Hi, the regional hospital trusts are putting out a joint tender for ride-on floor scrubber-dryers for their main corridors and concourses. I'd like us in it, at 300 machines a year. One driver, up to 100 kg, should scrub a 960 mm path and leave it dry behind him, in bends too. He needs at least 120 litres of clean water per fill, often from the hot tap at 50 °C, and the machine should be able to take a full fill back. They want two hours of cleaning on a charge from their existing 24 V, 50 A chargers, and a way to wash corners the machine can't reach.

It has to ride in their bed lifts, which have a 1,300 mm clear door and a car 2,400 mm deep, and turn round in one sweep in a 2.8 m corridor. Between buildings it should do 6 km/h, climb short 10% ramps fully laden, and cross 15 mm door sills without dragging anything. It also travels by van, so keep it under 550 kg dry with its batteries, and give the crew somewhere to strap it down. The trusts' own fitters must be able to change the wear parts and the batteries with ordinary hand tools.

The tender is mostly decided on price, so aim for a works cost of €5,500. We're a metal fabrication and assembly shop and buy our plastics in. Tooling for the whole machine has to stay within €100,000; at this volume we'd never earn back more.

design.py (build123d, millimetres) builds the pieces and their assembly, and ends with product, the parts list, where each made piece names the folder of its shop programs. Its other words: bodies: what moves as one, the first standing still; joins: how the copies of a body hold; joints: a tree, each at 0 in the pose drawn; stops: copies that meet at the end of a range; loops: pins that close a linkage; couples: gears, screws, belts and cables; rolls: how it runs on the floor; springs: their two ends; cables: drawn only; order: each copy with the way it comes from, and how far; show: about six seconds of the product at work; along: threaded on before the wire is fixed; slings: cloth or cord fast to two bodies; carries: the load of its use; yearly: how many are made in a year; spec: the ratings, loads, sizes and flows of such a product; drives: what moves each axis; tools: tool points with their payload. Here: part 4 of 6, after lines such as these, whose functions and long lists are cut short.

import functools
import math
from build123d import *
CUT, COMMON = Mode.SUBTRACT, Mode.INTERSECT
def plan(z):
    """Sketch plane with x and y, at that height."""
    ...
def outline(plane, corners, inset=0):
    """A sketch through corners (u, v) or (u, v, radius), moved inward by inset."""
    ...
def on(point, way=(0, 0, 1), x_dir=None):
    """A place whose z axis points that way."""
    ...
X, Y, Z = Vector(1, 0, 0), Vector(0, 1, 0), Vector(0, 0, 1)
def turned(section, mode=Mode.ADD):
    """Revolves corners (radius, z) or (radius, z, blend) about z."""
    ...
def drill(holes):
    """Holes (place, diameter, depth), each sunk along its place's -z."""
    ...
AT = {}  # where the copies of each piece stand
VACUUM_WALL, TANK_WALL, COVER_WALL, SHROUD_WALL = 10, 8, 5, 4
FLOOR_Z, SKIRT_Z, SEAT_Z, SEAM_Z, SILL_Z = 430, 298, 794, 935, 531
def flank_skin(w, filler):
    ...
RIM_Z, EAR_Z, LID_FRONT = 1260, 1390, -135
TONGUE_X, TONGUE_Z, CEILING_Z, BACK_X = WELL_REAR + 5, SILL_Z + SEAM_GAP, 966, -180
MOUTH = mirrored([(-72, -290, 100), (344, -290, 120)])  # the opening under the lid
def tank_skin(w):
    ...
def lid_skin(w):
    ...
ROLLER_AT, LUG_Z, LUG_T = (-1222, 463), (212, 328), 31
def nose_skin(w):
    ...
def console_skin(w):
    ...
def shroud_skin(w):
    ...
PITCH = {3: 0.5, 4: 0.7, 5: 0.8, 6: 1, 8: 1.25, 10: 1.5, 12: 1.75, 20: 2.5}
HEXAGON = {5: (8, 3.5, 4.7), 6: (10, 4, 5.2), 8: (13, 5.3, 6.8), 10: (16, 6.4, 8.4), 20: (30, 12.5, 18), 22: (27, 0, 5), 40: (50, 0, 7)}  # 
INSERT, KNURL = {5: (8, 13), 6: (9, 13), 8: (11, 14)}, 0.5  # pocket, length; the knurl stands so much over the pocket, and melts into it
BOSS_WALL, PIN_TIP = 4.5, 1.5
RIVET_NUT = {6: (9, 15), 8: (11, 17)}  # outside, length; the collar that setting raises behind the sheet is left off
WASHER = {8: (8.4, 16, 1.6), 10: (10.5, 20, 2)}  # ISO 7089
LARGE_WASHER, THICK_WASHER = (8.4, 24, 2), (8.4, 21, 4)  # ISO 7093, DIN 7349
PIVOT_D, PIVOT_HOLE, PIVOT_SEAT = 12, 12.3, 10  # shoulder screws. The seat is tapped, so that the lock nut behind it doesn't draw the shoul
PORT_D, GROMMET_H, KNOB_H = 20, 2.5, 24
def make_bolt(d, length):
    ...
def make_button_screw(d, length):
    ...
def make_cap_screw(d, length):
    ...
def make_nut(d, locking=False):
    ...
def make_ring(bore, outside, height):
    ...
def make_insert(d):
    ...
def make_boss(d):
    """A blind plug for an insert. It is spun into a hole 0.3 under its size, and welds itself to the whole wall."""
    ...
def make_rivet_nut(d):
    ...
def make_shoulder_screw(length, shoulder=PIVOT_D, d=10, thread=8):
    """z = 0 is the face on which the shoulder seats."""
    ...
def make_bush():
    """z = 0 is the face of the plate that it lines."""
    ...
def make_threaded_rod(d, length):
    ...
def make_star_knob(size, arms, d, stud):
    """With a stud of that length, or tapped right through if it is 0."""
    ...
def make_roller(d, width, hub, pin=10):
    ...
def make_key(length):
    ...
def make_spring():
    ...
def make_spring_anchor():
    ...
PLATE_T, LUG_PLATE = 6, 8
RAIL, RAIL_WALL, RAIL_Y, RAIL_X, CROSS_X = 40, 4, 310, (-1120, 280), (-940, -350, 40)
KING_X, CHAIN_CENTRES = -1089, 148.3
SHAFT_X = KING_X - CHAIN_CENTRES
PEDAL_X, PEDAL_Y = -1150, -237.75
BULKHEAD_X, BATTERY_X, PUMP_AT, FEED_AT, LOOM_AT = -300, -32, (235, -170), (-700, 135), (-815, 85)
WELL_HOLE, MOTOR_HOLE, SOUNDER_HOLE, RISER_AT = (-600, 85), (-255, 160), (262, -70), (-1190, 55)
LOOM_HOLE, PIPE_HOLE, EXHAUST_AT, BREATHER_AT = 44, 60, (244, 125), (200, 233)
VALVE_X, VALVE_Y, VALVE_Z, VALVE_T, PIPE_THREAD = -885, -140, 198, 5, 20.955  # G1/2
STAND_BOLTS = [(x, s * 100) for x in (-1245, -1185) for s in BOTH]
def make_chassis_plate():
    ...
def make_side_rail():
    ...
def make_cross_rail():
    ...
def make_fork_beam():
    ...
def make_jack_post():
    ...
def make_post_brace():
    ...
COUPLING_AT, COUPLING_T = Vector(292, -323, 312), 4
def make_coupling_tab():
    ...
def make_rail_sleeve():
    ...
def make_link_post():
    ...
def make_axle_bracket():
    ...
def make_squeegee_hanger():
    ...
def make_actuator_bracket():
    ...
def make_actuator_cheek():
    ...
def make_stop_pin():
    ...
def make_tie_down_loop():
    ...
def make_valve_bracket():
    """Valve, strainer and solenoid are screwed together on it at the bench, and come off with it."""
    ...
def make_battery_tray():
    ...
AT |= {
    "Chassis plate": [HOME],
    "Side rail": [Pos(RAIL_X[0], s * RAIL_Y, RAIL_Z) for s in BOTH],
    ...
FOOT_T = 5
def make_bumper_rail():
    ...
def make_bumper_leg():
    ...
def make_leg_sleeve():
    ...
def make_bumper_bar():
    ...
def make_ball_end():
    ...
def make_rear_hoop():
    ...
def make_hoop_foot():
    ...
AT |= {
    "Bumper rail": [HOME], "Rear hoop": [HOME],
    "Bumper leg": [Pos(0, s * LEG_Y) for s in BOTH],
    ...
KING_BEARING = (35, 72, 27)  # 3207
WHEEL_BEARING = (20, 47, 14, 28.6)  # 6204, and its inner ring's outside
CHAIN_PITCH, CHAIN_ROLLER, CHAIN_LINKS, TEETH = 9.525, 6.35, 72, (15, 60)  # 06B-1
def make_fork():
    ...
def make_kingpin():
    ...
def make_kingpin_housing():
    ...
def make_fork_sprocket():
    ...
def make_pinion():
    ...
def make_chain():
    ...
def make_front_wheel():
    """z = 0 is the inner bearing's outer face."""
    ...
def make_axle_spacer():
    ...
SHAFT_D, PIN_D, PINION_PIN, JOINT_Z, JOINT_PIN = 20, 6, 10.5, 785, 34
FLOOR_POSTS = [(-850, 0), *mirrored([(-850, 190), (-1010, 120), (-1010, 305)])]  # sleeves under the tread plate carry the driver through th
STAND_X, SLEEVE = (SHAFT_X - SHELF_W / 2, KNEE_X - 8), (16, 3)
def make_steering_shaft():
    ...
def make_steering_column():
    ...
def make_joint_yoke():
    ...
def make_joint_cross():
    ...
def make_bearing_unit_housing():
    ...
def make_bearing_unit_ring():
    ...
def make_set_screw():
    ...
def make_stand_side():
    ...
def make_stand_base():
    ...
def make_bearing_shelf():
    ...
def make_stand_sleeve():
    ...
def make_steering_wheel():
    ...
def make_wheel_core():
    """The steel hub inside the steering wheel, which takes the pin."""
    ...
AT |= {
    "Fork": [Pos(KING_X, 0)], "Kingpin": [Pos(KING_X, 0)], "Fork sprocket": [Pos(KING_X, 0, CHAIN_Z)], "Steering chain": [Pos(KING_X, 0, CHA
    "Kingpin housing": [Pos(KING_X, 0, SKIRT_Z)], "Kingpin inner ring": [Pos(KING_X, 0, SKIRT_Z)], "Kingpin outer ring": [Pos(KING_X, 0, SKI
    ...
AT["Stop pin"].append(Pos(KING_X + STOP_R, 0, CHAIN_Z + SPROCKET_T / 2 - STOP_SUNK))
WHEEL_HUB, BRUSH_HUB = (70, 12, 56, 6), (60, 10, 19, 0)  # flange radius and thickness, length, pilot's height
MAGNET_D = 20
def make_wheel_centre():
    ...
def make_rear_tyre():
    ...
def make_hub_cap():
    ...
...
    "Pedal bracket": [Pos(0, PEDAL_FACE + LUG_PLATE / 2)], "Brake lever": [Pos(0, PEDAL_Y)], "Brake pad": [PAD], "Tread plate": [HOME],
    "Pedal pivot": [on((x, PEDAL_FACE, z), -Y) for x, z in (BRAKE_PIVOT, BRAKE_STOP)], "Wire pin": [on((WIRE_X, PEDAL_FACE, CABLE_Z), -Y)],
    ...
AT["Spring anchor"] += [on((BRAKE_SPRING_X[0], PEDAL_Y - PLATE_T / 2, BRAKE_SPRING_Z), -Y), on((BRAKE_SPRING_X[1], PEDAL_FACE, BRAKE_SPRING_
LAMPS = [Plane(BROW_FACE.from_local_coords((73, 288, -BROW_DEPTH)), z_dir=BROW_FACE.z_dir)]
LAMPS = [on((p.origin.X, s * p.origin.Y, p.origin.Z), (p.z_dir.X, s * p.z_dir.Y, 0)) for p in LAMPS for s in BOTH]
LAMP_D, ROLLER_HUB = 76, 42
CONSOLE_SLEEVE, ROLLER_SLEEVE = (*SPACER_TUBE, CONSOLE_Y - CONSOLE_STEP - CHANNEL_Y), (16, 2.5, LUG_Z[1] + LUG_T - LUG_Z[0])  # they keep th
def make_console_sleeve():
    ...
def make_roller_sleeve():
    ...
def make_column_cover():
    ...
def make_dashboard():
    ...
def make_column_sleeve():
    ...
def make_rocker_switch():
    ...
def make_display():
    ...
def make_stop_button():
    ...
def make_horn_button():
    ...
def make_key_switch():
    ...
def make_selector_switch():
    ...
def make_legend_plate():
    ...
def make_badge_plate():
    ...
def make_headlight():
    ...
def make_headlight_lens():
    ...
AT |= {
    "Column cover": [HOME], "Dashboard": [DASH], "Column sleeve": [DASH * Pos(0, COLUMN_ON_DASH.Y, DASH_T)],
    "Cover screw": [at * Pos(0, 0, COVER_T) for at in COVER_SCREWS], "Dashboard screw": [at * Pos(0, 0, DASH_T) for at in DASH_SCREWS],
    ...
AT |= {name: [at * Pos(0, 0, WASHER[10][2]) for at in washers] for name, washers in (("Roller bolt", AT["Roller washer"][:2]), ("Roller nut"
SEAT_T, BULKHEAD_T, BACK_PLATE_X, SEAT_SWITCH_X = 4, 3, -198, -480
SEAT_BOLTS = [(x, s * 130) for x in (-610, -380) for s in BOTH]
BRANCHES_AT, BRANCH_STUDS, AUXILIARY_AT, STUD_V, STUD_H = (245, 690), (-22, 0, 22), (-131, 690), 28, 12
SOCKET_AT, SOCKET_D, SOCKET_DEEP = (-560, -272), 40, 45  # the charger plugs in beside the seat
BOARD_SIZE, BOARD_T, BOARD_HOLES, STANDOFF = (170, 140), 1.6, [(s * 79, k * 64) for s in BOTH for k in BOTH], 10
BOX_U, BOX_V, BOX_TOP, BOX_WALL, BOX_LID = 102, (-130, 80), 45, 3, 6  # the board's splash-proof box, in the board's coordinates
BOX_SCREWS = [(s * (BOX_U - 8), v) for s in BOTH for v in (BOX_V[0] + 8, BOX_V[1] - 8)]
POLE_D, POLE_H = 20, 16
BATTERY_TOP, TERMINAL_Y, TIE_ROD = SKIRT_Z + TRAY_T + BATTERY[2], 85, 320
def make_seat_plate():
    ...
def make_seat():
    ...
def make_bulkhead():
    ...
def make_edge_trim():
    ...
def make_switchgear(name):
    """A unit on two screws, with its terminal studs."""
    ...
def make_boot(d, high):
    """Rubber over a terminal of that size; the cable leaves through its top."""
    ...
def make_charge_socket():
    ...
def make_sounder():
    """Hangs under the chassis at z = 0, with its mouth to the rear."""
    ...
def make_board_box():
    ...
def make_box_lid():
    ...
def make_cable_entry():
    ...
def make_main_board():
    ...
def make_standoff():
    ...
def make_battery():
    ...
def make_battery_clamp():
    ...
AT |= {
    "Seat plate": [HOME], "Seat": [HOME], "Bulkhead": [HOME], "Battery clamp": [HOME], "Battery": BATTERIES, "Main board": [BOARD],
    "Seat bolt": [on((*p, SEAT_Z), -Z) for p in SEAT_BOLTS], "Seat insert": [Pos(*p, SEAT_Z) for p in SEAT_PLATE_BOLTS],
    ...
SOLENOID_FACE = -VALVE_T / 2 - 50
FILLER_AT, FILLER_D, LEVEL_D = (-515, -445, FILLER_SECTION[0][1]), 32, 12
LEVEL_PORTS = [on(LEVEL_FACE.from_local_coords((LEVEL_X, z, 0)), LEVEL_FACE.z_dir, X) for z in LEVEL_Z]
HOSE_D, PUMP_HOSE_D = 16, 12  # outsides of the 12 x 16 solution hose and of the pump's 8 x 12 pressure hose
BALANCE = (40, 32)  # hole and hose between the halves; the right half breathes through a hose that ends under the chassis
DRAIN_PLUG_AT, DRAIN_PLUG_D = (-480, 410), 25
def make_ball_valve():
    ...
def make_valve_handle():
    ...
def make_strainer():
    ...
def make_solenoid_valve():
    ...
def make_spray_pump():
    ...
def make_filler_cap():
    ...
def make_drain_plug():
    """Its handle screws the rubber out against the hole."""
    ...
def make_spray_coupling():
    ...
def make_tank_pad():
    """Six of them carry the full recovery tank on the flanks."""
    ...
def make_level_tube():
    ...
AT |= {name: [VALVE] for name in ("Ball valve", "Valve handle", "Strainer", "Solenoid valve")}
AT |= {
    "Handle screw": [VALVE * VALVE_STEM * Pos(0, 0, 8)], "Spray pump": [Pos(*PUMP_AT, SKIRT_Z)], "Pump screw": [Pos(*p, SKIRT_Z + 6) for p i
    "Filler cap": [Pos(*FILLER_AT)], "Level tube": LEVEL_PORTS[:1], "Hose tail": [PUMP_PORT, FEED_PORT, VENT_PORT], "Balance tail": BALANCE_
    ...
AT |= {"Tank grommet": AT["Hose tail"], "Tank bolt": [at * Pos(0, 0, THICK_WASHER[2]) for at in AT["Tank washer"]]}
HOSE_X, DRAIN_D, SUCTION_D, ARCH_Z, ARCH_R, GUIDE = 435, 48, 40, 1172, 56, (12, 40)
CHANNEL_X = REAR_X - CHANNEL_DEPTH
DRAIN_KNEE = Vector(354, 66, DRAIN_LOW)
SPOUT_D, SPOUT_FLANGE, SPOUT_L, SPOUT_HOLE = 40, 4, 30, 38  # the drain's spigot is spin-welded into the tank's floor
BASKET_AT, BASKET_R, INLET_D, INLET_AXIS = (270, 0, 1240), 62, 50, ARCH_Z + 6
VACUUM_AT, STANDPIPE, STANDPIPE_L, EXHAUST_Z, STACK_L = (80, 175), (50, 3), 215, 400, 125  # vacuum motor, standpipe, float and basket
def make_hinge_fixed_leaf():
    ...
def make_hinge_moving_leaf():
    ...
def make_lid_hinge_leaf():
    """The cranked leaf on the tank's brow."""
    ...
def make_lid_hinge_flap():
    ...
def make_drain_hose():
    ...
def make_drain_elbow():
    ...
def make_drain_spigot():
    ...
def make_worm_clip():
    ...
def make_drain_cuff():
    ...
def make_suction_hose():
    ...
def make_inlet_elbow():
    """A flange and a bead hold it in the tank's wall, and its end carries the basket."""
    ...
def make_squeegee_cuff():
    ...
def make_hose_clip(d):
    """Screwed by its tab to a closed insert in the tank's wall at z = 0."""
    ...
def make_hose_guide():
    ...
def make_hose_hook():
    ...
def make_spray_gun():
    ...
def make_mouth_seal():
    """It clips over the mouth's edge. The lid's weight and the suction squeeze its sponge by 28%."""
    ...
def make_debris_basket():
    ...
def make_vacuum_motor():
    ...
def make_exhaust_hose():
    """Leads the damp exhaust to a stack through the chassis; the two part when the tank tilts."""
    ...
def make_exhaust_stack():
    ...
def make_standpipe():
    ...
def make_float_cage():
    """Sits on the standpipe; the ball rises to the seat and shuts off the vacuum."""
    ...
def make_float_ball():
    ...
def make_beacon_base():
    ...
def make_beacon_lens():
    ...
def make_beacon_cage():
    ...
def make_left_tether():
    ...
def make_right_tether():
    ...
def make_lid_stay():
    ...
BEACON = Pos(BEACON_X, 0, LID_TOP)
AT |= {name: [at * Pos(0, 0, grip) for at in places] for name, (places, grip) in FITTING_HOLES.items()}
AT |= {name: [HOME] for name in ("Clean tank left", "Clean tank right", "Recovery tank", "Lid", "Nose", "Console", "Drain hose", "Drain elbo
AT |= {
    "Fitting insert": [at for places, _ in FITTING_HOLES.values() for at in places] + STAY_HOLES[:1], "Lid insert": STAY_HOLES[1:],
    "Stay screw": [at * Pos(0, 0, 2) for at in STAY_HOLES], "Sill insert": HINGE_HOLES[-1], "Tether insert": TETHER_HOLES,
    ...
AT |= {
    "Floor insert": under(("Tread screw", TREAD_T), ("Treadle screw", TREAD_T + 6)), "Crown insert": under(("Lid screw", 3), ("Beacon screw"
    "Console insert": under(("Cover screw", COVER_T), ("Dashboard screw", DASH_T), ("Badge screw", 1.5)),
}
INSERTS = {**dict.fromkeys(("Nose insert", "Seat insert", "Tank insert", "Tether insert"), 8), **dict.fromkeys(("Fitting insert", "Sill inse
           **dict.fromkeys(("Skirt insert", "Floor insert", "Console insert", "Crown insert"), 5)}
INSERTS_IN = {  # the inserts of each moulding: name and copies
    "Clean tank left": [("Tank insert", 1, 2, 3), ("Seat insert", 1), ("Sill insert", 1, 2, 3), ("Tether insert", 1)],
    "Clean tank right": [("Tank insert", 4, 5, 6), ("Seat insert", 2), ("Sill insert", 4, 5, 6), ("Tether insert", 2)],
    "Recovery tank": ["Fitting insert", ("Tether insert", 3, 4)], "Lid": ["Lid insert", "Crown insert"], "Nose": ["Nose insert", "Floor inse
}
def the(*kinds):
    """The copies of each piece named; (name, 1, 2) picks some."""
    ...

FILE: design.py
def place_of(copy):
    name, number = copy.rsplit("-", 1)
    return AT[name][int(number) - 1]


def thread_of(insert):
    return INSERTS[insert.rsplit("-", 1)[0]]


# Each insert sits in a boss that is welded into a jig-drilled hole, so that shrinkage doesn't move it; only the shrouds have their bosses moulded
TANKS, BOSSES = ("Clean tank left", "Clean tank right", "Recovery tank"), {"Small boss": 6, "Large boss": 8, "Panel boss": 5}
BOSSED = {name: [insert for kinds in INSERTS_IN.values() for insert in the(*kinds) if thread_of(insert) == d] for name, d in BOSSES.items()}
BOSSES_IN = {shell: [(name, *[k + 1 for k, insert in enumerate(inserts) if insert in the(*kinds)]) for name, inserts in BOSSED.items()] for shell, kinds in INSERTS_IN.items()}
AT |= {name: [place_of(insert) for insert in inserts] for name, inserts in BOSSED.items()}

def boss_holes(shell):
    return [(place_of(insert), INSERT[thread_of(insert)][0] + 2 * BOSS_WALL, 20) for insert in the(*INSERTS_IN[shell])]


def moulded_boss(d, w):
    """A pin in the mould leaves a blind pocket for an insert, and the powder builds a full wall round it."""
    radius, deep = INSERT[d][0] / 2 + w, INSERT[d][1] + 1 + PIN_TIP + w
    with BuildPart() as tool:
        turned([(0, 1), (radius + 0.08 * w, 1), (radius, -deep, PIN_TIP + w), (0, -deep)])
    return tool.part


def right_flank_skin(w):
    return flank_skin(w, False).mirror(Plane.XZ)


MOULDINGS = {  # skin and wall
    "Clean tank left": (functools.partial(flank_skin, filler=True), TANK_WALL), "Clean tank right": (right_flank_skin, TANK_WALL), "Recovery tank": (tank_skin, VACUUM_WALL),
    "Lid": (lid_skin, COVER_WALL), "Nose": (nose_skin, COVER_WALL), "Console": (console_skin, COVER_WALL), "Deck shroud": (shroud_skin, SHROUD_WALL),
}


def moulded(name, w):
    """A moulding's skin, moved in by w; the shroud's has the pockets of its inserts."""
    with BuildPart() as skin:
        add(MOULDINGS[name][0](w))
        if name == "Deck shroud":
            add([at * moulded_boss(INSERTS["Skirt insert"], w) for at in SKIRT_SCREWS], mode=CUT)
    return skin.part


def flank_holes(s):
    ports = [(at, d) for name, d in (("Hose tail", PORT_D), ("Balance tail", BALANCE[0]), ("Tank pad", 10), ("Drain plug", DRAIN_PLUG_D), ("Filler cap", FILLER_D)) for at in AT[name]]
    return [(at, d, TANK_WALL + 2) for at, d in ports + [(at, LEVEL_D - 0.5) for at in LEVEL_PORTS] if at.position.Y * s > 0] + boss_holes(TANKS[s > 0])


NOSE_H = FLOOR_Z - SKIRT_Z
TANK_HOLES = [(at, d, VACUUM_WALL + 2) for at, d in ((on((DRAIN_KNEE.X, DRAIN_KNEE.Y, TONGUE_Z), -Z), SPOUT_HOLE), (on((CHANNEL_X, 0, INLET_AXIS), X), INLET_D - 2), (on((*VACUUM_AT, CEILING_Z), -Z), PIPE_HOLE))]
TANK_HOLES += boss_holes("Recovery tank")
LID_HOLES = [(BEACON, 14, 8), (on((LID_FRONT, 0, 1364), -X), 14, 8)] + boss_holes("Lid")
NOSE_HOLES = ([(at, LAMP_D, 16) for at in LAMPS]
              + [(Pos(*p, FLOOR_Z), SLEEVE[0] + 0.5, NOSE_H) for p in STAND_BOLTS + FLOOR_POSTS] + [(Pos(PEDAL_X - 8, PEDAL_Y, FLOOR_Z), 52, NOSE_H)]
              + [(on((*p, SKIRT_Z - 14), -Z), d, 22) for p, d in (((KING_X, 0), 142), ((SHAFT_X, 0), 122), (LOOM_AT, LOOM_HOLE + 6))]
              + [(Pos(*p, FLOOR_Z), d, 8) for p, d in (((SHAFT_X, 0), 30), ((KING_X, 0), 60), (RISER_AT, 26), ((-1173, 262), 14))]
              + [(at, ROLLER_SLEEVE[0] + 0.5, LUG_T) for at in AT["Roller washer"]] + boss_holes("Nose"))
CONSOLE_HOLES = [(at, CONSOLE_SLEEVE[0] + 0.5, CONSOLE_SLEEVE[2]) for at in AT["Console washer"]] + boss_holes("Console")


def moulding(name, holes):
    with BuildPart() as shell:
        add(moulded(name, 0))
        add(moulded(name, MOULDINGS[name][1]), mode=CUT)
        drill(holes)
    return shell.part


def make_clean_tank_left():
    return moulding("Clean tank left", flank_holes(-1))


def make_clean_tank_right():
    return moulding("Clean tank right", flank_holes(1))


def make_recovery_tank():
    with BuildPart() as tank:
        add(moulding("Recovery tank", TANK_HOLES))
        extrude(outline(plan(RIM_Z), MOUTH), VACUUM_WALL + 1, both=True, mode=CUT)
    return tank.part


def make_lid():
    return moulding("Lid", LID_HOLES)


def make_nose():
    return moulding("Nose", NOSE_HOLES)


def make_console():
    return moulding("Console", CONSOLE_HOLES)


def make_deck_shroud():
    return moulding("Deck shroud", SHROUD_HOLES)


# ---------------------------------------------------------------- fasteners: kind, thread, length
# Screws in tapped metal are set with threadlocker; all others have a lock nut, a rivet nut or a brass insert.
BOLT, BUTTON_HEAD, CAP_HEAD = "ISO4017", "ISO7380", "ISO4762"
SCREWS = {
    **dict.fromkeys(("Nose bolt", "Seat bolt", "Seat plate bolt", "Tether screw"), (BOLT, 8, 16)), **dict.fromkeys(("Bulkhead bolt", "Tank bolt"), (BOLT, 8, 20)),
    "Housing bolt": (CAP_HEAD, 8, 16), "Gearbox bolt": (BOLT, 8, 25),
    "Hub bolt": (BOLT, 10, 20), "Wheel bolt": (BOLT, 10, 25), "Bearing bolt": (BOLT, 10, 30), "Saddle bolt": (BOLT, 10, 40),
    "Bumper bolt": (BOLT, 8, 35), "Hoop bolt": (BOLT, 8, 60), "Stand bolt": (BOLT, 8, 160), "Roller bolt": (BOLT, 10, 170),
    **dict.fromkeys(("Seat plate screw", "Pump screw", "Hook screw", "Brow screw", "Vacuum screw", "Upper hinge screw", "Lower hinge screw", "Stay screw", "Pad screw", "Clip screw"),
                    (BUTTON_HEAD, 6, 12)),
    "Blade screw": (BUTTON_HEAD, 4, 10), "Console screw": (BUTTON_HEAD, 8, 50), "Guide screw": (BUTTON_HEAD, 6, 50), "Board screw": (BUTTON_HEAD, 3, 6),
    "Box screw": (BUTTON_HEAD, 4, 12), "Sounder screw": (BUTTON_HEAD, 5, 8), "Valve screw": (BUTTON_HEAD, 5, 10),
    **dict.fromkeys(("Tread screw", "Cover screw", "Dashboard screw", "Badge screw", "Lid screw"), (BUTTON_HEAD, 5, 12)),
    **dict.fromkeys(("Skirt screw", "Treadle screw", "Beacon screw", "Handle screw", "Switchgear screw"), (BUTTON_HEAD, 5, 16)),
}
PIVOTS = {  # shoulder's length and diameter, thread and its length
    **dict.fromkeys(("Link pivot", "Yoke pivot"), (10, PIVOT_D, 10, 20)), **dict.fromkeys(("Swing pivot", "Pedal pivot"), (6.5, PIVOT_D, 10, 20)), "Rod pin": (9, PIVOT_D, 10, 36),
    "Actuator pivot": (56, PIVOT_D, 10, 20), "Deck roller pin": (63, 10, 8, 12), "End roller pin": (ROLLER_HUB + 0.6, 10, 8, BEAM_T), "Wire pin": (16, PIVOT_D, 10, 20),
}
LOCK_NUTS = {  # thread, the screw that it goes on, and what the two clamp
    "Bearing nut": (10, "Bearing bolt", 12 + PLATE_T), "Saddle nut": (10, "Saddle bolt", 18 + LUG_PLATE), "Stand nut": (8, "Stand bolt", NOSE_H + 2 * PLATE_T),
    "Gearbox nut": (8, "Gearbox bolt", 10 + DECK_T), "Bulkhead nut": (8, "Bulkhead bolt", BULKHEAD_T + PLATE_T), "Switchgear nut": (5, "Switchgear screw", 4 + BULKHEAD_T),
    "Hoop nut": (8, "Hoop bolt", RAIL + FOOT_T), "Link nut": (10, "Link pivot", LUG_PLATE), "Yoke nut": (10, "Yoke pivot", PLATE_T), "Swing nut": (10, "Swing pivot", PLATE_T),
    "Pedal nut": (10, "Pedal pivot", LUG_PLATE), "Actuator nut": (10, "Actuator pivot", LUG_PLATE), "Rod nut": (10, "Rod pin", 24), "Deck roller nut": (8, "Deck roller pin", WASHER[8][2]),
    "Coupling nut": (8, "Spray coupling", COUPLING_T), "Wire nut": (10, "Wire pin", LUG_PLATE),
}
KNOBS = {"Shroud knob": (56, 5, 8, 130), "Squeegee knob": (76, 4, 10, 0), "Bracket knob": (40, 5, 8, 12), "Castor knob": (44, 5, 10, 0)}
RIVET_NUTS = {"Stand rivet nut": 8, "Deck rivet nut": 8, "Seat rivet nut": 6}
AT |= {name: [at * on((0, 0, -grip), -Z) for at in AT[bolt]] for name, (_, bolt, grip) in LOCK_NUTS.items()}


def make_screw(name):
    kind, d, length = SCREWS[name]
    return {BOLT: make_bolt, BUTTON_HEAD: make_button_screw, CAP_HEAD: make_cap_screw}[kind](d, length)


def copies(name, piece):
    return [at * piece for at in AT[name]]


if __name__ == "__main__":
    assembly = Compound(children=[
        *copies("Chassis plate", make_chassis_plate()),  # Chassis plate
        *copies("Side rail", make_side_rail()),  # Side rail
        *copies("Cross rail", make_cross_rail()),  # Cross rail
        *copies("Fork beam", make_fork_beam()),  # Fork beam
        *copies("Link post", make_link_post()),  # Link post
        *copies("Axle bracket", make_axle_bracket()),  # Axle bracket
        *copies("Squeegee hanger", make_squeegee_hanger()),  # Squeegee hanger
        *copies("Actuator bracket", make_actuator_bracket()),  # Actuator bracket
        *copies("Actuator cheek", make_actuator_cheek()),  # Actuator cheek
        *copies("Jack post", make_jack_post()),  # Jack post
        *copies("Post brace", make_post_brace()),  # Post brace
        *copies("Coupling tab", make_coupling_tab()),  # Coupling tab
        *copies("Stop pin", make_stop_pin()),  # Stop pin
        *copies("Tie-down loop", make_tie_down_loop()),  # Tie-down loop
        *copies("Valve bracket", make_valve_bracket()),  # Valve bracket
        *copies("Battery tray", make_battery_tray()),  # Battery tray
        *copies("Bumper rail", make_bumper_rail()),  # Bumper rail
        *copies("Rear hoop", make_rear_hoop()),  # Rear hoop
        *copies("Bumper leg", make_bumper_leg()),  # Bumper leg
        *copies("Bumper bar", make_bumper_bar()),  # Bumper bar
        *copies("Ball end", make_ball_end()),  # Ball end
        *copies("Bumper bolt", make_screw("Bumper bolt")),  # Bumper bolt
        *copies("Leg sleeve", make_leg_sleeve()),  # Leg sleeve
        *copies("Rail sleeve", make_rail_sleeve()),  # Rail sleeve
        *copies("Hoop foot", make_hoop_foot()),  # Hoop foot
        *copies("Hoop bolt", make_screw("Hoop bolt")),  # Hoop bolt
        *copies("Fork", make_fork()),  # Fork
        *copies("Kingpin", make_kingpin()),  # Kingpin
        *copies("Fork sprocket", make_fork_sprocket()),  # Fork sprocket
        *copies("Steering chain", make_chain()),  # Steering chain
        *copies("Kingpin housing", make_kingpin_housing()),  # Kingpin housing
        *copies("Kingpin inner ring", make_ring(KING_BEARING[0], 48, KING_BEARING[2])),  # Kingpin inner ring
        *copies("Kingpin outer ring", make_ring(48.1, *KING_BEARING[1:])),  # Kingpin outer ring
        *copies("Housing bolt", make_screw("Housing bolt")),  # Housing bolt
        *copies("Housing washer", make_ring(*WASHER[8])),  # Housing washer
        *copies("Kingpin washer", make_ring(21, 44, 4)),  # Kingpin washer
        *copies("Kingpin nut", make_nut(20, locking=True)),  # Kingpin nut
        *copies("Front wheel", make_front_wheel()),  # Front wheel
        *copies("Wheel inner ring", make_ring(WHEEL_BEARING[0], WHEEL_BEARING[3], WHEEL_BEARING[2])),  # Wheel inner ring
        *copies("Wheel outer ring", make_ring(WHEEL_BEARING[3] + 0.1, *WHEEL_BEARING[1:3])),  # Wheel outer ring
        *copies("Axle spacer", make_axle_spacer()),  # Axle spacer
        *copies("Axle bolt", make_bolt(20, 260)),  # Axle bolt
        *copies("Axle nut", make_nut(20, locking=True)),  # Axle nut
        *copies("Steering pinion", make_pinion()),  # Steering pinion
        *copies("Steering shaft", make_steering_shaft()),  # Steering shaft
        *copies("Steering column", make_steering_column()),  # Steering column
        *copies("Joint yoke", make_joint_yoke()),  # Joint yoke
        *copies("Joint cross", make_joint_cross()),  # Joint cross
        *copies("Spring pin", make_ring(3.6, PIN_D, 32)),  # Spring pin
        *copies("Bearing unit housing", make_bearing_unit_housing()),  # Bearing unit housing
        *copies("Bearing unit ring", make_bearing_unit_ring()),  # Bearing unit ring
        *copies("Bearing set screw", make_set_screw()),  # Bearing set screw
        *copies("Bearing bolt", make_screw("Bearing bolt")),  # Bearing bolt
        *copies("Stand side", make_stand_side()),  # Stand side
        *copies("Stand base", make_stand_base()),  # Stand base
        *copies("Bearing shelf", make_bearing_shelf()),  # Bearing shelf
        *copies("Stand sleeve", make_stand_sleeve()),  # Stand sleeve
        *copies("Stand bolt", make_screw("Stand bolt")),  # Stand bolt
        *copies("Steering wheel", make_steering_wheel()),  # Steering wheel
        *copies("Wheel core", make_wheel_core()),  # Wheel core
        *copies("Wheel pin", make_ring(3.6, PIN_D, 70)),  # Wheel pin
        *copies("Transaxle case", make_transaxle()),  # Transaxle case
        *copies("Brake arm", make_brake_arm()),  # Brake arm
        *copies("Half shaft", make_half_shaft()),  # Half shaft
        *copies("Wheel hub", make_wheel_hub()),  # Wheel hub
        *copies("Wheel centre", make_wheel_centre()),  # Wheel centre
        *copies("Rear tyre", make_rear_tyre()),  # Rear tyre
        *copies("Saddle bolt", make_screw("Saddle bolt")),  # Saddle bolt
        *copies("Wheel key", make_key(56)),  # Wheel key
        *copies("Wheel bolt", make_screw("Wheel bolt")),  # Wheel bolt
        *copies("Hub cap", make_hub_cap()),  # Hub cap
        *copies("Deck plate", make_deck_plate()),  # Deck plate
        *copies("Deck tower", make_deck_tower()),  # Deck tower
        *copies("Lower link", make_lower_link()),  # Lower link
        *copies("Upper link", make_upper_link()),  # Upper link
        *copies("Lift lever", make_lift_lever()),  # Lift lever
        *copies("Lift tube", make_lift_tube()),  # Lift tube
        *copies("Link pivot", make_shoulder_screw(*PIVOTS["Link pivot"])),  # Link pivot
        *copies("Link bush", make_bush()),  # Link bush
        *copies("Brush gearmotor", make_brush_gearmotor()),  # Brush gearmotor
        *copies("Gearbox bolt", make_screw("Gearbox bolt")),  # Gearbox bolt
        *copies("Brush shaft", make_brush_shaft()),  # Brush shaft
        *copies("Brush hub", make_brush_hub()),  # Brush hub
        *copies("Brush", make_brush()),  # Brush
        *copies("Brush plate", make_brush_plate()),  # Brush plate
        *copies("Brush key", make_key(14)),  # Brush key
        *copies("Brush magnet", make_brush_magnet()),  # Brush magnet
        *copies("Hub washer", make_ring(11, 44, 4)),  # Hub washer
        *copies("Hub bolt", make_screw("Hub bolt")),  # Hub bolt
        *copies("Deck shroud", make_deck_shroud()),  # Deck shroud
        *copies("Splash skirt", make_splash_skirt()),  # Splash skirt
        *copies("Skirt strap", make_skirt_strap()),  # Skirt strap
        *copies("Skirt screw", make_screw("Skirt screw")),  # Skirt screw
        *copies("Skirt insert", make_insert(INSERTS["Skirt insert"])),  # Skirt insert
        *copies("Shroud knob", make_star_knob(*KNOBS["Shroud knob"])),  # Shroud knob
        *copies("Shroud sleeve", make_shroud_sleeve()),  # Shroud sleeve
        *copies("Deck rivet nut", make_rivet_nut(8)),  # Deck rivet nut
        *copies("Deck roller", make_roller(76, 26, 28)),  # Deck roller
        *copies("Deck roller pin", make_shoulder_screw(*PIVOTS["Deck roller pin"])),  # Deck roller pin
        *copies("Deck roller washer", make_ring(*WASHER[8])),  # Deck roller washer
        *copies("Deck nipple", make_hose_tail()),  # Deck nipple
        *copies("Deck grommet", make_grommet()),  # Deck grommet
        *copies("Tube plug", make_tube_plug()),  # Tube plug
        *copies("Squeegee beam", make_squeegee_beam()),  # Squeegee beam
        *copies("Rear flange", make_rear_flange()),  # Rear flange
        *copies("Front flange", make_front_flange()),  # Front flange
        *copies("Strap guard", make_strap_guard()),  # Strap guard
        *copies("Rear blade", make_rear_blade()),  # Rear blade
        *copies("Front blade", make_front_blade()),  # Front blade
        *copies("Long blade strap", make_long_blade_strap()),  # Long blade strap
        *copies("Short blade strap", make_short_blade_strap()),  # Short blade strap
        *copies("Front blade strap", make_front_blade_strap()),  # Front blade strap
        *copies("Squeegee yoke", make_squeegee_yoke()),  # Squeegee yoke
        *copies("Yoke lug", make_yoke_lug()),  # Yoke lug
        *copies("Squeegee carrier", make_squeegee_carrier()),  # Squeegee carrier
        *copies("Yoke pivot", make_shoulder_screw(*PIVOTS["Yoke pivot"])),  # Yoke pivot
        *copies("Yoke bush", make_bush()),  # Yoke bush
        *copies("Swing pivot", make_shoulder_screw(*PIVOTS["Swing pivot"])),  # Swing pivot
        *copies("Actuator housing", make_actuator_housing()),  # Actuator housing
        *copies("Actuator rod", make_actuator_rod()),  # Actuator rod
        *copies("Actuator pivot", make_shoulder_screw(*PIVOTS["Actuator pivot"])),  # Actuator pivot
        *copies("Rod pin", make_shoulder_screw(*PIVOTS["Rod pin"])),  # Rod pin
        *copies("Strap latch", make_strap_latch()),  # Strap latch
        *copies("Suction spigot", make_suction_spigot()),  # Suction spigot
        *copies("Carrier stud", make_threaded_rod(10, STUD_L)),  # Carrier stud
        *copies("Stud nut", make_nut(10)),  # Stud nut
        *copies("Pitch nut", make_nut(10, locking=True)),  # Pitch nut
        *copies("Pitch washer", make_ring(*WASHER[10])),  # Pitch washer
        *copies("Squeegee knob", make_star_knob(*KNOBS["Squeegee knob"])),  # Squeegee knob
        *copies("Blade screw", make_screw("Blade screw")),  # Blade screw
        *copies("Castor bracket", make_castor_bracket()),  # Castor bracket
        *copies("Bracket knob", make_star_knob(*KNOBS["Bracket knob"])),  # Bracket knob
        *copies("Castor head", make_castor_head()),  # Castor head
        *copies("Castor fork", make_castor_fork()),  # Castor fork
        *copies("Castor wheel", make_castor_wheel()),  # Castor wheel
        *copies("Castor knob", make_star_knob(*KNOBS["Castor knob"])),  # Castor knob
        *copies("Castor nut", make_nut(10)),  # Castor nut
        *copies("End roller pin", make_shoulder_screw(*PIVOTS["End roller pin"])),  # End roller pin
        *copies("Spring anchor", make_spring_anchor()),  # Spring anchor
        *copies("End roller", make_roller(94, 32, ROLLER_HUB)),  # End roller
        *copies("Pedal bracket", make_pedal_bracket()),  # Pedal bracket
        *copies("Brake lever", make_brake_lever()),  # Brake lever
        *copies("Brake pad", make_brake_pad()),  # Brake pad
        *copies("Tread plate", make_tread_plate()),  # Tread plate
        *copies("Pedal pivot", make_shoulder_screw(*PIVOTS["Pedal pivot"])),  # Pedal pivot
        *copies("Wire pin", make_shoulder_screw(*PIVOTS["Wire pin"])),  # Wire pin
        *copies("Pad screw", make_screw("Pad screw")),  # Pad screw
        *copies("Brake sensor", make_brake_sensor()),  # Brake sensor
        *copies("Cable stop", make_cable_stop()),  # Cable stop
        *copies("Spring", make_spring()),  # Spring
        *copies("Treadle spring", make_treadle_spring()),  # Treadle spring
        *copies("Accelerator base", make_accelerator_base()),  # Accelerator base
        *copies("Accelerator treadle", make_accelerator_treadle()),  # Accelerator treadle
        *copies("Tread screw", make_screw("Tread screw")),  # Tread screw
        *copies("Treadle screw", make_screw("Treadle screw")),  # Treadle screw
        *copies("Column cover", make_column_cover()),  # Column cover
        *copies("Dashboard", make_dashboard()),  # Dashboard
        *copies("Column sleeve", make_column_sleeve()),  # Column sleeve
        *copies("Cover screw", make_screw("Cover screw")),  # Cover screw
        *copies("Dashboard screw", make_screw("Dashboard screw")),  # Dashboard screw
        *copies("Rocker switch", make_rocker_switch()),  # Rocker switch
        *copies("Display", make_display()),  # Display
        *copies("Selector switch", make_selector_switch()),  # Selector switch
        *copies("Horn button", make_horn_button()),  # Horn button
        *copies("Key switch", make_key_switch()),  # Key switch
        *copies("Legend plate", make_legend_plate()),  # Legend plate
        *copies("Stop button", make_stop_button()),  # Stop button
        *copies("Switch nut", make_nut(22)),  # Switch nut
        *copies("Stand rivet nut", make_rivet_nut(8)),  # Stand rivet nut
        *copies("Console sleeve", make_console_sleeve()),  # Console sleeve
        *copies("Console washer", make_ring(*LARGE_WASHER)),  # Console washer
        *copies("Console screw", make_screw("Console screw")),  # Console screw
        *copies("Badge plate", make_badge_plate()),  # Badge plate
        *copies("Badge screw", make_screw("Badge screw")),  # Badge screw
        *copies("Headlight", make_headlight()),  # Headlight
        *copies("Headlight lens", make_headlight_lens()),  # Headlight lens
        *copies("Headlight halo", make_ring(56, 74, 3)),  # Headlight halo
        *copies("Corner roller", make_roller(94, 32, ROLLER_HUB, ROLLER_SLEEVE[0])),  # Corner roller
        *copies("Roller sleeve", make_roller_sleeve()),  # Roller sleeve
        *copies("Roller washer", make_ring(*WASHER[10])),  # Roller washer
        *copies("Nose insert", make_insert(INSERTS["Nose insert"])),  # Nose insert
        *copies("Nose bolt", make_screw("Nose bolt")),  # Nose bolt
        *copies("Roller bolt", make_screw("Roller bolt")),  # Roller bolt
        *copies("Roller nut", make_nut(10, locking=True)),  # Roller nut
        *copies("Seat plate", make_seat_plate()),  # Seat plate
        *copies("Seat", make_seat()),  # Seat
        *copies("Bulkhead", make_bulkhead()),  # Bulkhead
        *copies("Battery clamp", make_battery_clamp()),  # Battery clamp
        *copies("Battery", make_battery()),  # Battery
        *copies("Main board", make_main_board()),  # Main board
        *copies("Seat bolt", make_screw("Seat bolt")),  # Seat bolt
        *copies("Seat insert", make_insert(INSERTS["Seat insert"])),  # Seat insert
        *copies("Seat plate bolt", make_screw("Seat plate bolt")),  # Seat plate bolt
        *copies("Seat plate screw", make_screw("Seat plate screw")),  # Seat plate screw
        *copies("Bulkhead bolt", make_screw("Bulkhead bolt")),  # Bulkhead bolt
        *copies("Clamp rod", make_threaded_rod(8, TIE_ROD)),  # Clamp rod
        *copies("Clamp nut", make_nut(8, locking=True)),  # Clamp nut
        *copies("Fuse holder", make_switchgear("Fuse holder")),  # Fuse holder
        *copies("Traction controller", make_switchgear("Traction controller")),  # Traction controller
        *copies("Contactor", make_switchgear("Contactor")),  # Contactor
        *copies("Switchgear screw", make_screw("Switchgear screw")),  # Switchgear screw
        *copies("Fuse block", make_switchgear("Fuse block")),  # Fuse block
        *copies("Auxiliary fuse holder", make_switchgear("Auxiliary fuse holder")),  # Auxiliary fuse holder
        *copies("Stud boot", make_boot(8, STUD_H)),  # Stud boot
        *copies("Pole boot", make_boot(POLE_D, POLE_H)),  # Pole boot
        *copies("Edge trim", make_edge_trim()),  # Edge trim
        *copies("Charge socket", make_charge_socket()),  # Charge socket
        *copies("Socket nut", make_nut(SOCKET_D)),  # Socket nut
        *copies("Horn", make_sounder()),  # Horn
        *copies("Reversing buzzer", make_sounder()),  # Reversing buzzer
        *copies("Sounder screw", make_screw("Sounder screw")),  # Sounder screw
        *copies("Board box", make_board_box()),  # Board box
        *copies("Box lid", make_box_lid()),  # Box lid
        *copies("Cable entry", make_cable_entry()),  # Cable entry
        *copies("Box screw", make_screw("Box screw")),  # Box screw
        *copies("Seat rivet nut", make_rivet_nut(6)),  # Seat rivet nut
        *copies("Board standoff", make_standoff()),  # Board standoff
        *copies("Board screw", make_screw("Board screw")),  # Board screw
        *copies("Ball valve", make_ball_valve()),  # Ball valve
        *copies("Valve handle", make_valve_handle()),  # Valve handle
        *copies("Strainer", make_strainer()),  # Strainer
        *copies("Solenoid valve", make_solenoid_valve()),  # Solenoid valve
        *copies("Handle screw", make_screw("Handle screw")),  # Handle screw
        *copies("Valve screw", make_screw("Valve screw")),  # Valve screw
        *copies("Spray coupling", make_spray_coupling()),  # Spray coupling
        *copies("Drain plug", make_drain_plug()),  # Drain plug
        *copies("Spray pump", make_spray_pump()),  # Spray pump
        *copies("Pump screw", make_screw("Pump screw")),  # Pump screw
        *copies("Filler cap", make_filler_cap()),  # Filler cap
        *copies("Level tube", make_level_tube()),  # Level tube
        *copies("Hose tail", make_hose_tail()),  # Hose tail
        *copies("Balance tail", make_hose_tail(BALANCE[1])),  # Balance tail
        *copies("Balance grommet", make_grommet(*BALANCE)),  # Balance grommet
        *copies("Tank pad", make_tank_pad()),  # Tank pad
        *copies("Loom grommet", make_grommet(LOOM_HOLE, 40)),  # Loom grommet
        *copies("Tank insert", make_insert(INSERTS["Tank insert"])),  # Tank insert
        *copies("Tank bolt", make_screw("Tank bolt")),  # Tank bolt
        *copies("Tank washer", make_ring(*THICK_WASHER)),  # Tank washer
        *copies("Breather grommet", make_grommet(bore=HOSE_D + 1)),  # Breather grommet
        *copies("Cable grommet", make_grommet()),  # Cable grommet
        *copies("Tank grommet", make_grommet()),  # Tank grommet
        *copies("Guide screw", make_screw("Guide screw")),  # Guide screw
        *copies("Hook screw", make_screw("Hook screw")),  # Hook screw
        *copies("Brow screw", make_screw("Brow screw")),  # Brow screw
        *copies("Vacuum screw", make_screw("Vacuum screw")),  # Vacuum screw
        *copies("Upper hinge screw", make_screw("Upper hinge screw")),  # Upper hinge screw
        *copies("Clip screw", make_screw("Clip screw")),  # Clip screw
        *copies("Clean tank left", make_clean_tank_left()),  # Clean tank left
        *copies("Clean tank right", make_clean_tank_right()),  # Clean tank right
        *copies("Recovery tank", make_recovery_tank()),  # Recovery tank
        *copies("Lid", make_lid()),  # Lid
        *copies("Nose", make_nose()),  # Nose
        *copies("Console", make_console()),  # Console
        *copies("Drain hose", make_drain_hose()),  # Drain hose
        *copies("Drain elbow", make_drain_elbow()),  # Drain elbow
        *copies("Drain spigot", make_drain_spigot()),  # Drain spigot
        *copies("Worm clip", make_worm_clip()),  # Worm clip
        *copies("Inlet elbow", make_inlet_elbow()),  # Inlet elbow
        *copies("Spray gun", make_spray_gun()),  # Spray gun
        *copies("Left tether", make_left_tether()),  # Left tether
        *copies("Right tether", make_right_tether()),  # Right tether
        *copies("Lid stay", make_lid_stay()),  # Lid stay
        *copies("Small boss", make_boss(BOSSES["Small boss"])),  # Small boss
        *copies("Large boss", make_boss(BOSSES["Large boss"])),  # Large boss
        *copies("Panel boss", make_boss(BOSSES["Panel boss"])),  # Panel boss
        *copies("Fitting insert", make_insert(INSERTS["Fitting insert"])),  # Fitting insert
        *copies("Lid insert", make_insert(INSERTS["Lid insert"])),  # Lid insert
        *copies("Stay screw", make_screw("Stay screw")),  # Stay screw
        *copies("Sill insert", make_insert(INSERTS["Sill insert"])),  # Sill insert
        *copies("Tether insert", make_insert(INSERTS["Tether insert"])),  # Tether insert
        *copies("Lower hinge screw", make_screw("Lower hinge screw")),  # Lower hinge screw
        *copies("Tether screw", make_screw("Tether screw")),  # Tether screw
        *copies("Hinge fixed leaf", make_hinge_fixed_leaf()),  # Hinge fixed leaf
        *copies("Hinge moving leaf", make_hinge_moving_leaf()),  # Hinge moving leaf
        *copies("Lid hinge leaf", make_lid_hinge_leaf()),  # Lid hinge leaf
        *copies("Lid hinge flap", make_lid_hinge_flap()),  # Lid hinge flap
        *copies("Lid screw", make_screw("Lid screw")),  # Lid screw
        *copies("Drain cuff", make_drain_cuff()),  # Drain cuff
        *copies("Suction hose", make_suction_hose()),  # Suction hose
        *copies("Squeegee cuff", make_squeegee_cuff()),  # Squeegee cuff
        *copies("Drain clip", make_hose_clip(DRAIN_D)),  # Drain clip
        *copies("Suction clip", make_hose_clip(SUCTION_D)),  # Suction clip
        *copies("Exhaust hose", make_exhaust_hose()),  # Exhaust hose
        *copies("Exhaust stack", make_exhaust_stack()),  # Exhaust stack
        *copies("Hose guide", make_hose_guide()),  # Hose guide
        *copies("Hose hook", make_hose_hook()),  # Hose hook

        *copies("Mouth seal", make_mouth_seal()),  # Mouth seal
        *copies("Debris basket", make_debris_basket()),  # Debris basket
        *copies("Vacuum motor", make_vacuum_motor()),  # Vacuum motor
        *copies("Standpipe", make_standpipe()),  # Standpipe
        *copies("Pipe seal", make_grommet(PIPE_HOLE, STANDPIPE[0], VACUUM_WALL - 0.5)),  # Pipe seal
        *copies("Float cage", make_float_cage()),  # Float cage
        *copies("Float ball", make_float_ball()),  # Float ball
        *copies("Beacon base", make_beacon_base()),  # Beacon base
        *copies("Beacon lens", make_beacon_lens()),  # Beacon lens
        *copies("Beacon cage", make_beacon_cage()),  # Beacon cage
        *copies("Beacon screw", make_screw("Beacon screw")),  # Beacon screw
        *copies("Floor insert", make_insert(INSERTS["Floor insert"])),  # Floor insert
        *copies("Crown insert", make_insert(INSERTS["Crown insert"])),  # Crown insert
        *copies("Console insert", make_insert(INSERTS["Console insert"])),  # Console insert
        *copies("Bearing nut", make_nut(10, locking=True)),  # Bearing nut
        *copies("Saddle nut", make_nut(10, locking=True)),  # Saddle nut
        *copies("Stand nut", make_nut(8, locking=True)),  # Stand nut
        *copies("Gearbox nut", make_nut(8, locking=True)),  # Gearbox nut
        *copies("Bulkhead nut", make_nut(8, locking=True)),  # Bulkhead nut
        *copies("Switchgear nut", make_nut(5, locking=True)),  # Switchgear nut
        *copies("Hoop nut", make_nut(8, locking=True)),  # Hoop nut
        *copies("Link nut", make_nut(10, locking=True)),  # Link nut
        *copies("Yoke nut", make_nut(10, locking=True)),  # Yoke nut
        *copies("Swing nut", make_nut(10, locking=True)),  # Swing nut
        *copies("Pedal nut", make_nut(10, locking=True)),  # Pedal nut
        *copies("Wire nut", make_nut(10, locking=True)),  # Wire nut
        *copies("Actuator nut", make_nut(10, locking=True)),  # Actuator nut
        *copies("Rod nut", make_nut(10, locking=True)),  # Rod nut
        *copies("Deck roller nut", make_nut(8, locking=True)),  # Deck roller nut
        *copies("Coupling nut", make_nut(8, locking=True)),  # Coupling nut
    ])


# ---------------------------------------------------------------- what the pieces are
STEEL, STRONG_STEEL, STAINLESS, BLACK, GREY = "mild steel S235", "structural steel S355", "stainless steel 304", "#1c1c1e paint", "#b9b9b7 plastic"
MADE = {
    ("HDPE", GREY): ("Clean tank left", "Clean tank right", "Nose", "Recovery tank", "Console", "Deck shroud"),
    ("HDPE", "#d8261c plastic"): ("Lid",),
    (STRONG_STEEL, BLACK): ("Chassis plate", "Fork", "Kingpin"), (STRONG_STEEL, "zinc steel"): ("Brake lever",),
    (STEEL, BLACK): ("Side rail", "Cross rail", "Fork beam", "Rail sleeve", "Link post", "Axle bracket", "Squeegee hanger", "Actuator bracket", "Stop pin", "Tie-down loop", "Valve bracket", "Battery tray",
                     "Actuator cheek", "Jack post", "Post brace", "Coupling tab",
                     "Pedal bracket", "Fork sprocket", "Stand side", "Stand base", "Bearing shelf", "Deck plate", "Deck tower", "Lower link", "Upper link", "Lift lever",
                     "Lift tube", "Squeegee yoke", "Yoke lug", "Squeegee carrier", "Seat plate", "Bulkhead", "Battery clamp", "Dashboard", "Column sleeve"),
    (STEEL, "#3a3b3e paint"): ("Column cover",),
    (STEEL, "zinc steel"): ("Kingpin housing", "Axle spacer", "Stand sleeve", "Console sleeve", "Roller sleeve", "Shroud sleeve", "Brake pad"),
    ("steel C45", "zinc steel"): ("Steering shaft", "Steering column", "Wheel hub", "Brush hub"),
    (STAINLESS, "stainless steel"): ("Bumper rail", "Bumper leg", "Leg sleeve", "Bumper bar", "Rear hoop", "Hoop foot", "Skirt strap", "Squeegee beam", "Long blade strap", "Short blade strap",
                                     "Front blade strap", "Rear flange", "Front flange", "Strap guard", "Suction spigot", "Castor bracket", "Hose hook", "Badge plate", "Spring", "Treadle spring"),
    ("PVC", "#6e7074 plastic"): ("Standpipe", "Exhaust stack"),
    ("aluminium 5052-H32", "aluminium"): ("Tread plate", "Hose guide"), ("aluminium 5052-H32", "#e8c520 paint"): ("Legend plate",),
    ("aluminium A356", "aluminium"): ("Wheel centre",), ("rubber", "#5c5d60 rubber"): ("Rear tyre",), ("rubber NR", "#c8372d rubber"): ("Rear blade", "Front blade"),
    ("FR4", "green"): ("Main board",),
}


def thread(male, d, z0, z1, pitch=None, at=(0, 0)):
    return {"male": male, "d": d, "pitch": pitch or PITCH[d], "from": [*at, z0], "to": [*at, z1]}


def unit(sold_as, material, finish, grams=None, *threads):
    return {"bought": sold_as, "material": material, "finish": finish, **({"grams": grams} if grams else {}), **({"threads": list(threads)} if threads else {})}


DARK, DARK_RUBBER, GREY_RUBBER, ZINC = "black plastic", "black rubber", "#55565a rubber", "zinc steel"
TRANSAXLE, GEARMOTOR = "DC gear motor 24 V 1000 W with differential axle, 27:1, spring-applied brake and cable-worked drum brake", "DC gear motor 24 V 550 W, 12:1, 180 rpm"
ACTUATOR, CASTOR = "self-locking linear actuator 24 V 1500 N, stroke 100, with adjustable limit switches", "stem castor 50 mm, M10"
U_JOINT, FLANGE_UNIT, KING = "steering universal joint, 20 mm bores", "flange bearing unit UCFL204", "double-row angular ball bearing 3207-2RS"
TREADLE_UNIT, FLOAT_UNIT = "accelerator pedal, Hall sensor 0 to 5 V", "float shut-off with cage and ball, 50 mm"
TANK_HINGE, CRANKED_HINGE = "stainless butt hinge 84 x 76", "stainless cranked hinge 68 mm"
HEADLIGHT, BEACON_UNIT, TAP = "LED headlight 24 V 10 W, 84 mm, with halo", "amber beacon lamp 24 V 5 W with guard", "brass ball valve G1/2 with hose tail"
DISC_BRUSH = "disc brush 475 mm, white polypropylene bristle, on a three-lug steel plate"
HAND_WHEEL, BOARD_BOX = "three-spoke steering wheel 330 mm with steel hub and spinner knob", "IP65 box 204 x 210 x 64 with gasketed lid"
PANEL_THREAD = thread(True, 22, 0, -14, 1)
BOUGHT = {
    **{name: {"bought": f"{kind} M{d}x{length}"} for name, (kind, d, length) in SCREWS.items()},
    **{name: unit(f"shoulder screw {shoulder} x {length:g}, M{d}", "steel", ZINC, None, thread(True, d, 0, -tip)) for name, (length, shoulder, d, tip) in PIVOTS.items()},
    **{name: unit(f"closed-end heat-set brass insert M{d}, knurl {INSERT[d][0] + KNURL:g} x {INSERT[d][1]}", "brass", "brass", None, thread(False, d, 0, 1.5 - INSERT[d][1])) for name, d in INSERTS.items()},
    **{name: unit(f"blind spin-weld boss {INSERT[d][0] + 2 * BOSS_WALL:g} mm for an M{d} insert", "HDPE", GREY) for name, d in BOSSES.items()},
    **{name: {"bought": f"ISO7040 M{d}"} for name, (d, _, _) in LOCK_NUTS.items()},
    **{name: unit(f"stainless rivet nut M{d}, thin head", STAINLESS, "stainless steel", None, thread(False, d, 0, -RIVET_NUT[d][1])) for name, d in RIVET_NUTS.items()},
    **{name: unit(f"star knob {size} mm, M{d}" + f" x {stud}" * bool(stud), "PA6", colour, 25 + stud * 0.4, thread(True, d, 0, -stud) if stud else thread(False, d, 0, KNOB_H))
       for (name, (size, _, d, stud)), colour in zip(KNOBS.items(), ("#d8261c plastic", "#f0a818 plastic", DARK, DARK))},
    "Ball end": unit("stainless weld-on ball 36 mm", STAINLESS, "stainless steel"),
    "Axle bolt": unit("hexagon bolt ISO 4014 M20 x 260, 8.8", "steel", ZINC, None, thread(True, 20, -214, -260)),
    "Axle nut": {"bought": "ISO7040 M20"}, "Kingpin nut": {"bought": "ISO7040 M20"}, "Kingpin washer": unit("washer 21 x 44 x 4", "steel", ZINC),
    "Console washer": unit("large washer ISO 7093 M8", "steel", ZINC), "Tank washer": unit("thick washer DIN 7349 M8", "steel", ZINC),
    **dict.fromkeys(("Roller washer", "Pitch washer"), {"bought": "ISO7089 M10"}), **dict.fromkeys(("Deck roller washer", "Housing washer"), {"bought": "ISO7089 M8"}),
    **dict.fromkeys(("Link bush", "Yoke bush"), unit("self-lubricating flanged bush 12 x 14 x 9", "acetal (POM)", "#d8d2a8 plastic")),
    "Carrier stud": {"bought": f"ROD M10x{STUD_L}"}, "Stud nut": {"bought": "ISO4032 M10"}, "Pitch nut": {"bought": "ISO7040 M10"},
    "Roller nut": {"bought": "ISO7040 M10"}, "Hub washer": unit("shaft-end washer 11 x 44 x 4", "steel", ZINC), "Bearing set screw": {"bought": "ISO4026 M6x6"},
    "Wheel inner ring": {"bought": "BEARING 6204"}, "Wheel outer ring": {"bought": "BEARING 6204"},
    "Kingpin inner ring": unit(KING, "steel", "steel", 150), "Kingpin outer ring": unit(KING, "steel", "steel", 290),
    "Bearing unit housing": unit(FLANGE_UNIT, "cast iron", "#2a4a78 paint", 320),
    "Bearing unit ring": unit(FLANGE_UNIT, "steel", "steel", 110, {"male": False, "d": 6, "pitch": 1, "from": [10, 0, 29.7], "to": [15, 0, 29.7]}),
    "Steering chain": unit(f"roller chain 06B-1, simplex, {CHAIN_LINKS} pitches", "steel", "blackened steel", 275),
    "Steering pinion": unit(f"sprocket 06B-1, {TEETH[0]} teeth, bore 20, cross-drilled", "steel", "blackened steel"),
    "Joint yoke": unit(U_JOINT, "steel", ZINC), "Joint cross": unit(U_JOINT, "steel", "steel"), "Spring pin": unit("slotted spring pin ISO 8752 6 x 32", "spring steel", "blackened steel"),
    "Steering wheel": unit(HAND_WHEEL, "PA6", DARK, 1400), "Wheel core": unit(HAND_WHEEL, "steel", ZINC), "Wheel pin": unit("slotted spring pin ISO 8752 6 x 70", "spring steel", "blackened steel"),
    "Front wheel": unit("solid wheel 250 x 85, grey tread, seats for two 6204", "aluminium", GREY_RUBBER, 4200),
    "Transaxle case": unit(TRANSAXLE, "aluminium", "#2b2b2d paint", 24000), "Half shaft": unit(TRANSAXLE, "steel", "steel", 2000, thread(False, 10, WHEEL_HUB[3] - 0.5, WHEEL_HUB[3] - 20)),
    "Brake arm": unit(TRANSAXLE, "steel", ZINC), "Cable stop": unit("screw-in stop M6 for a 6 mm brake cable", "steel", ZINC, None, thread(True, 6, 0, -6)),
    "Wheel key": unit("parallel key DIN 6885 B 8 x 7 x 56", "steel", "steel"), "Brush key": unit("parallel key DIN 6885 B 8 x 7 x 14", "steel", "steel"),
    "Hub cap": unit("push-in rubber cap for a 70 mm bore", "rubber EPDM", DARK_RUBBER),
    "Brush gearmotor": unit(GEARMOTOR, "aluminium", "#2b2b2d paint", 9500), "Brush shaft": unit(GEARMOTOR, "steel", "steel", 500, thread(False, 10, -0.5, -20)),
    "Brush": unit(DISC_BRUSH, "PP", "#e9e9e4 plastic", 2700), "Brush plate": unit(DISC_BRUSH, "steel", ZINC), "Brush magnet": {"bought": f"MAGNET {MAGNET_D}x{BRUSH_HUB[1]}"},
    "Clamp rod": {"bought": f"ROD M8x{TIE_ROD}"}, "Clamp nut": {"bought": "ISO7040 M8"}, "Castor nut": {"bought": "ISO4032 M10"},
    "Splash skirt": unit("strip brush skirt, black nylon, 100 mm high", "PA6", DARK, 380),
    **dict.fromkeys(("Deck nipple", "Hose tail"), unit("push-in tank connector with 13 mm hose tail", "PP", DARK)),
    **dict.fromkeys(("Deck grommet", "Tank grommet", "Cable grommet"), unit("top-hat grommet for a 20 mm hole, bore 12", "rubber EPDM", DARK_RUBBER)),
    "Breather grommet": unit(f"top-hat grommet for a 20 mm hole, bore {HOSE_D + 1}", "rubber EPDM", DARK_RUBBER), "Drain plug": unit("expanding drain plug 25 mm with T-handle", "rubber EPDM", DARK_RUBBER),
    "Spray coupling": unit("brass elbow quick coupling for 8 mm hose, on an M8 stud", "brass", "brass", None, thread(True, 8, 0, -18)),
    "Balance tail": unit("push-in tank connector with 33 mm hose tail", "PP", DARK), "Balance grommet": unit("top-hat grommet for a 40 mm hole, bore 32", "rubber EPDM", DARK_RUBBER),
    "Loom grommet": unit("open grommet for a 44 mm hole, bore 38", "rubber EPDM", DARK_RUBBER), "Tank pad": unit("push-in rubber buffer 40 x 4 for a 10 mm hole", "rubber EPDM", DARK_RUBBER),
    "Exhaust hose": unit("elbow hose, 40 mm bore", "rubber EPDM", DARK_RUBBER),
    "Pipe seal": unit("pipe-to-tank seal for 50 mm pipe", "rubber EPDM", DARK_RUBBER), "Tube plug": unit("rubber end plug for 30 x 3 tube", "rubber EPDM", DARK_RUBBER),
    "Deck roller": unit("buffer roller 76 x 26, bore 10", "PA6", GREY_RUBBER, 110),
    "End roller": unit("buffer roller 94 x 32, bore 10", "PA6", GREY_RUBBER, 210), "Corner roller": unit("buffer roller 94 x 32, bore 16", "PA6", GREY_RUBBER, 200),
    "Actuator housing": unit(ACTUATOR, "aluminium", "#2b2b2d paint", 1000),
    "Actuator rod": unit(ACTUATOR, "steel", "stainless steel", 250),
    "Strap latch": unit("stainless weld-on toggle latch 95 mm", STAINLESS, "stainless steel", 70),
    "Castor head": unit(CASTOR, "steel", ZINC, 45, thread(True, 10, 6, CASTOR_STEM)), "Castor fork": unit(CASTOR, "steel", ZINC, 90), "Castor wheel": unit(CASTOR, "PA6", DARK, 35),
    "Spring anchor": unit("spring anchor pin 6 x 30, M6", STAINLESS, "stainless steel", None, thread(True, 6, 0, -6)),
    "Brake sensor": unit("inductive proximity switch M12, 24 V, PNP, normally open", "brass", "nickel", 30, thread(True, 12, 0, 36, 1)),
    "Accelerator base": unit(TREADLE_UNIT, "PA6", DARK, 420), "Accelerator treadle": unit(TREADLE_UNIT, "PA6", DARK, 210),
    "Rocker switch": unit("sealed rocker switch 21 x 37, 24 V 20 A", "PA6", "#1f7a45 plastic", 25), "Display": unit("battery gauge and hour meter 24 V, 118 x 70", "ABS", DARK, 140),
    "Selector switch": unit("selector switch 22 mm, 24 V 6 A", "PA6", DARK, 35, PANEL_THREAD), "Key switch": unit("key switch 22 mm, 24 V 10 A", "PA6", "#b0281e plastic", 55, PANEL_THREAD),
    "Stop button": unit("emergency stop button 22 mm, 24 V 10 A", "PA6", "#c8201a plastic", 50, PANEL_THREAD),
    "Horn button": unit("push button 22 mm, 24 V 6 A", "PA6", DARK, 30, PANEL_THREAD),
    "Horn": unit("electronic horn 24 V 12 W, 100 dB", "ABS", "#cdbf9a plastic", 90), "Reversing buzzer": unit("reversing buzzer 24 V 3 W, 85 dB", "ABS", "#cdbf9a plastic", 70),
    "Switch nut": unit("panel nut M22 x 1", "PA6", DARK, 3, thread(False, 22, 0, 5, 1)),
    "Headlight": unit(HEADLIGHT, "aluminium", "black paint", 230), "Headlight lens": unit(HEADLIGHT, "PC", "clear", 25), "Headlight halo": unit(HEADLIGHT, "PC", "white plastic", 8),
    "Seat": unit("vinyl seat with armrests and seat switch", "PP", "#18181a plastic", 10500, *[thread(False, 8, SEAT_Z + SEAT_T, SEAT_Z + SEAT_T + 14, at=p) for p in SEAT_BOLTS]),
    "Battery": unit("gel traction battery 6 V 200 Ah", "ABS", "#303236 plastic", 32000),
    "Fuse holder": unit("ANL fuse holder with 150 A fuse", "PA6", DARK, 150), "Contactor": unit("DC contactor 24 V 150 A", "PA6", DARK, 450),
    "Fuse block": unit("three-way fuse block with 30 A fuses", "PA6", DARK, 160), "Auxiliary fuse holder": unit("two-way fuse holder with a 15 A and a 50 A fuse", "PA6", DARK, 110),
    "Charge socket": unit("panel charge socket 24 V 50 A with cap and interlock contact", "PA6", DARK, 110, thread(True, SOCKET_D, 0, -16, 1.5)),
    "Socket nut": unit("panel nut M40 x 1.5", "PA6", DARK, 8, thread(False, SOCKET_D, 0, HEXAGON[SOCKET_D][2], 1.5)),
    "Stud boot": unit("terminal boot for an M8 stud", "rubber EPDM", DARK_RUBBER), "Pole boot": unit("terminal boot for a battery post", "rubber EPDM", DARK_RUBBER),
    "Edge trim": unit("push-on edge trim for 3 mm sheet, 730 long", "rubber EPDM", DARK_RUBBER),
    "Board box": unit(BOARD_BOX, "ABS", "#c9cbc8 plastic", None, *[thread(False, 4, BOX_TOP, BOX_TOP - 10, at=p) for p in BOX_SCREWS]), "Box lid": unit(BOARD_BOX, "ABS", "#c9cbc8 plastic"),
    "Cable entry": unit("push-in cable entry membrane for 20 leads", "rubber EPDM", GREY_RUBBER),
    "Traction controller": unit("traction controller 24 V 110 A with brake output", "aluminium", "aluminium", 900),
    "Board standoff": unit("hexagon standoff M3 x 10, male and female", "brass", "brass", None, thread(True, 3, -STANDOFF, -STANDOFF - 8), thread(False, 3, 0, -7)),
    "Ball valve": unit(TAP, "brass", "brass", 190, thread(True, PIPE_THREAD, VALVE_T / 2, VALVE_T / 2 - 18, 1.814),
                       {"male": False, "d": 5, "pitch": PITCH[5], "from": [-28, 0, 34], "to": [-18, 0, 34]}),
    "Valve handle": unit(TAP, "aluminium", "#e8c520 paint", 15),
    "Strainer": unit("inline strainer G1/2, 50 mesh", "PP", DARK, 90, thread(False, PIPE_THREAD, -VALVE_T / 2, -VALVE_T / 2 - 14, 1.814), thread(True, PIPE_THREAD, SOLENOID_FACE, SOLENOID_FACE - 12, 1.814)),
    "Solenoid valve": unit("water solenoid valve 24 V 8 W, G1/2, two outlets", "PA6", DARK, 240, thread(False, PIPE_THREAD, SOLENOID_FACE, SOLENOID_FACE - 14, 1.814)),
    "Spray pump": unit("diaphragm pump 24 V 60 W, 5 l/min, with pressure switch", "PA6", DARK, 700),
    "Filler cap": unit("vented push-in filler cap 32 mm", "rubber EPDM", DARK_RUBBER), "Level tube": unit("level tube 12 mm with push-in elbows", "silicone", "#dfe3e2 plastic"),
    "Hinge fixed leaf": unit(TANK_HINGE, STAINLESS, "stainless steel"), "Hinge moving leaf": unit(TANK_HINGE, STAINLESS, "stainless steel"),
    "Lid hinge leaf": unit(CRANKED_HINGE, STAINLESS, "stainless steel"), "Lid hinge flap": unit(CRANKED_HINGE, STAINLESS, "stainless steel"),
    **dict.fromkeys(("Left tether", "Right tether"), unit("braided polyester cord 5 x 560 with two eyes, 5 kN", "cord", "black fabric", 25)),
    "Lid stay": unit("braided polyester cord 3.6 x 320 with two eyes", "cord", "black fabric", 8),
    "Drain hose": unit("corrugated drain hose, 38 mm bore", "TPE", DARK, 620), "Suction hose": unit("corrugated suction hose, 30 mm bore", "TPE", DARK, 190),
    "Drain elbow": unit("rubber hose elbow, 38 mm bore", "rubber EPDM", DARK_RUBBER), "Inlet elbow": unit("push-in rubber hose elbow with flange and bead, 30 mm bore", "rubber EPDM", DARK_RUBBER),
    "Drain spigot": unit("spin-weld hose spigot 40 mm, barbed", "HDPE", GREY), "Worm clip": unit("worm-drive hose clip 40 to 60 mm", STAINLESS, "stainless steel"),
    "Drain cuff": unit("drain cuff with cap", "rubber EPDM", DARK_RUBBER), "Squeegee cuff": unit("hose cuff for a 38 mm spigot", "rubber EPDM", DARK_RUBBER),
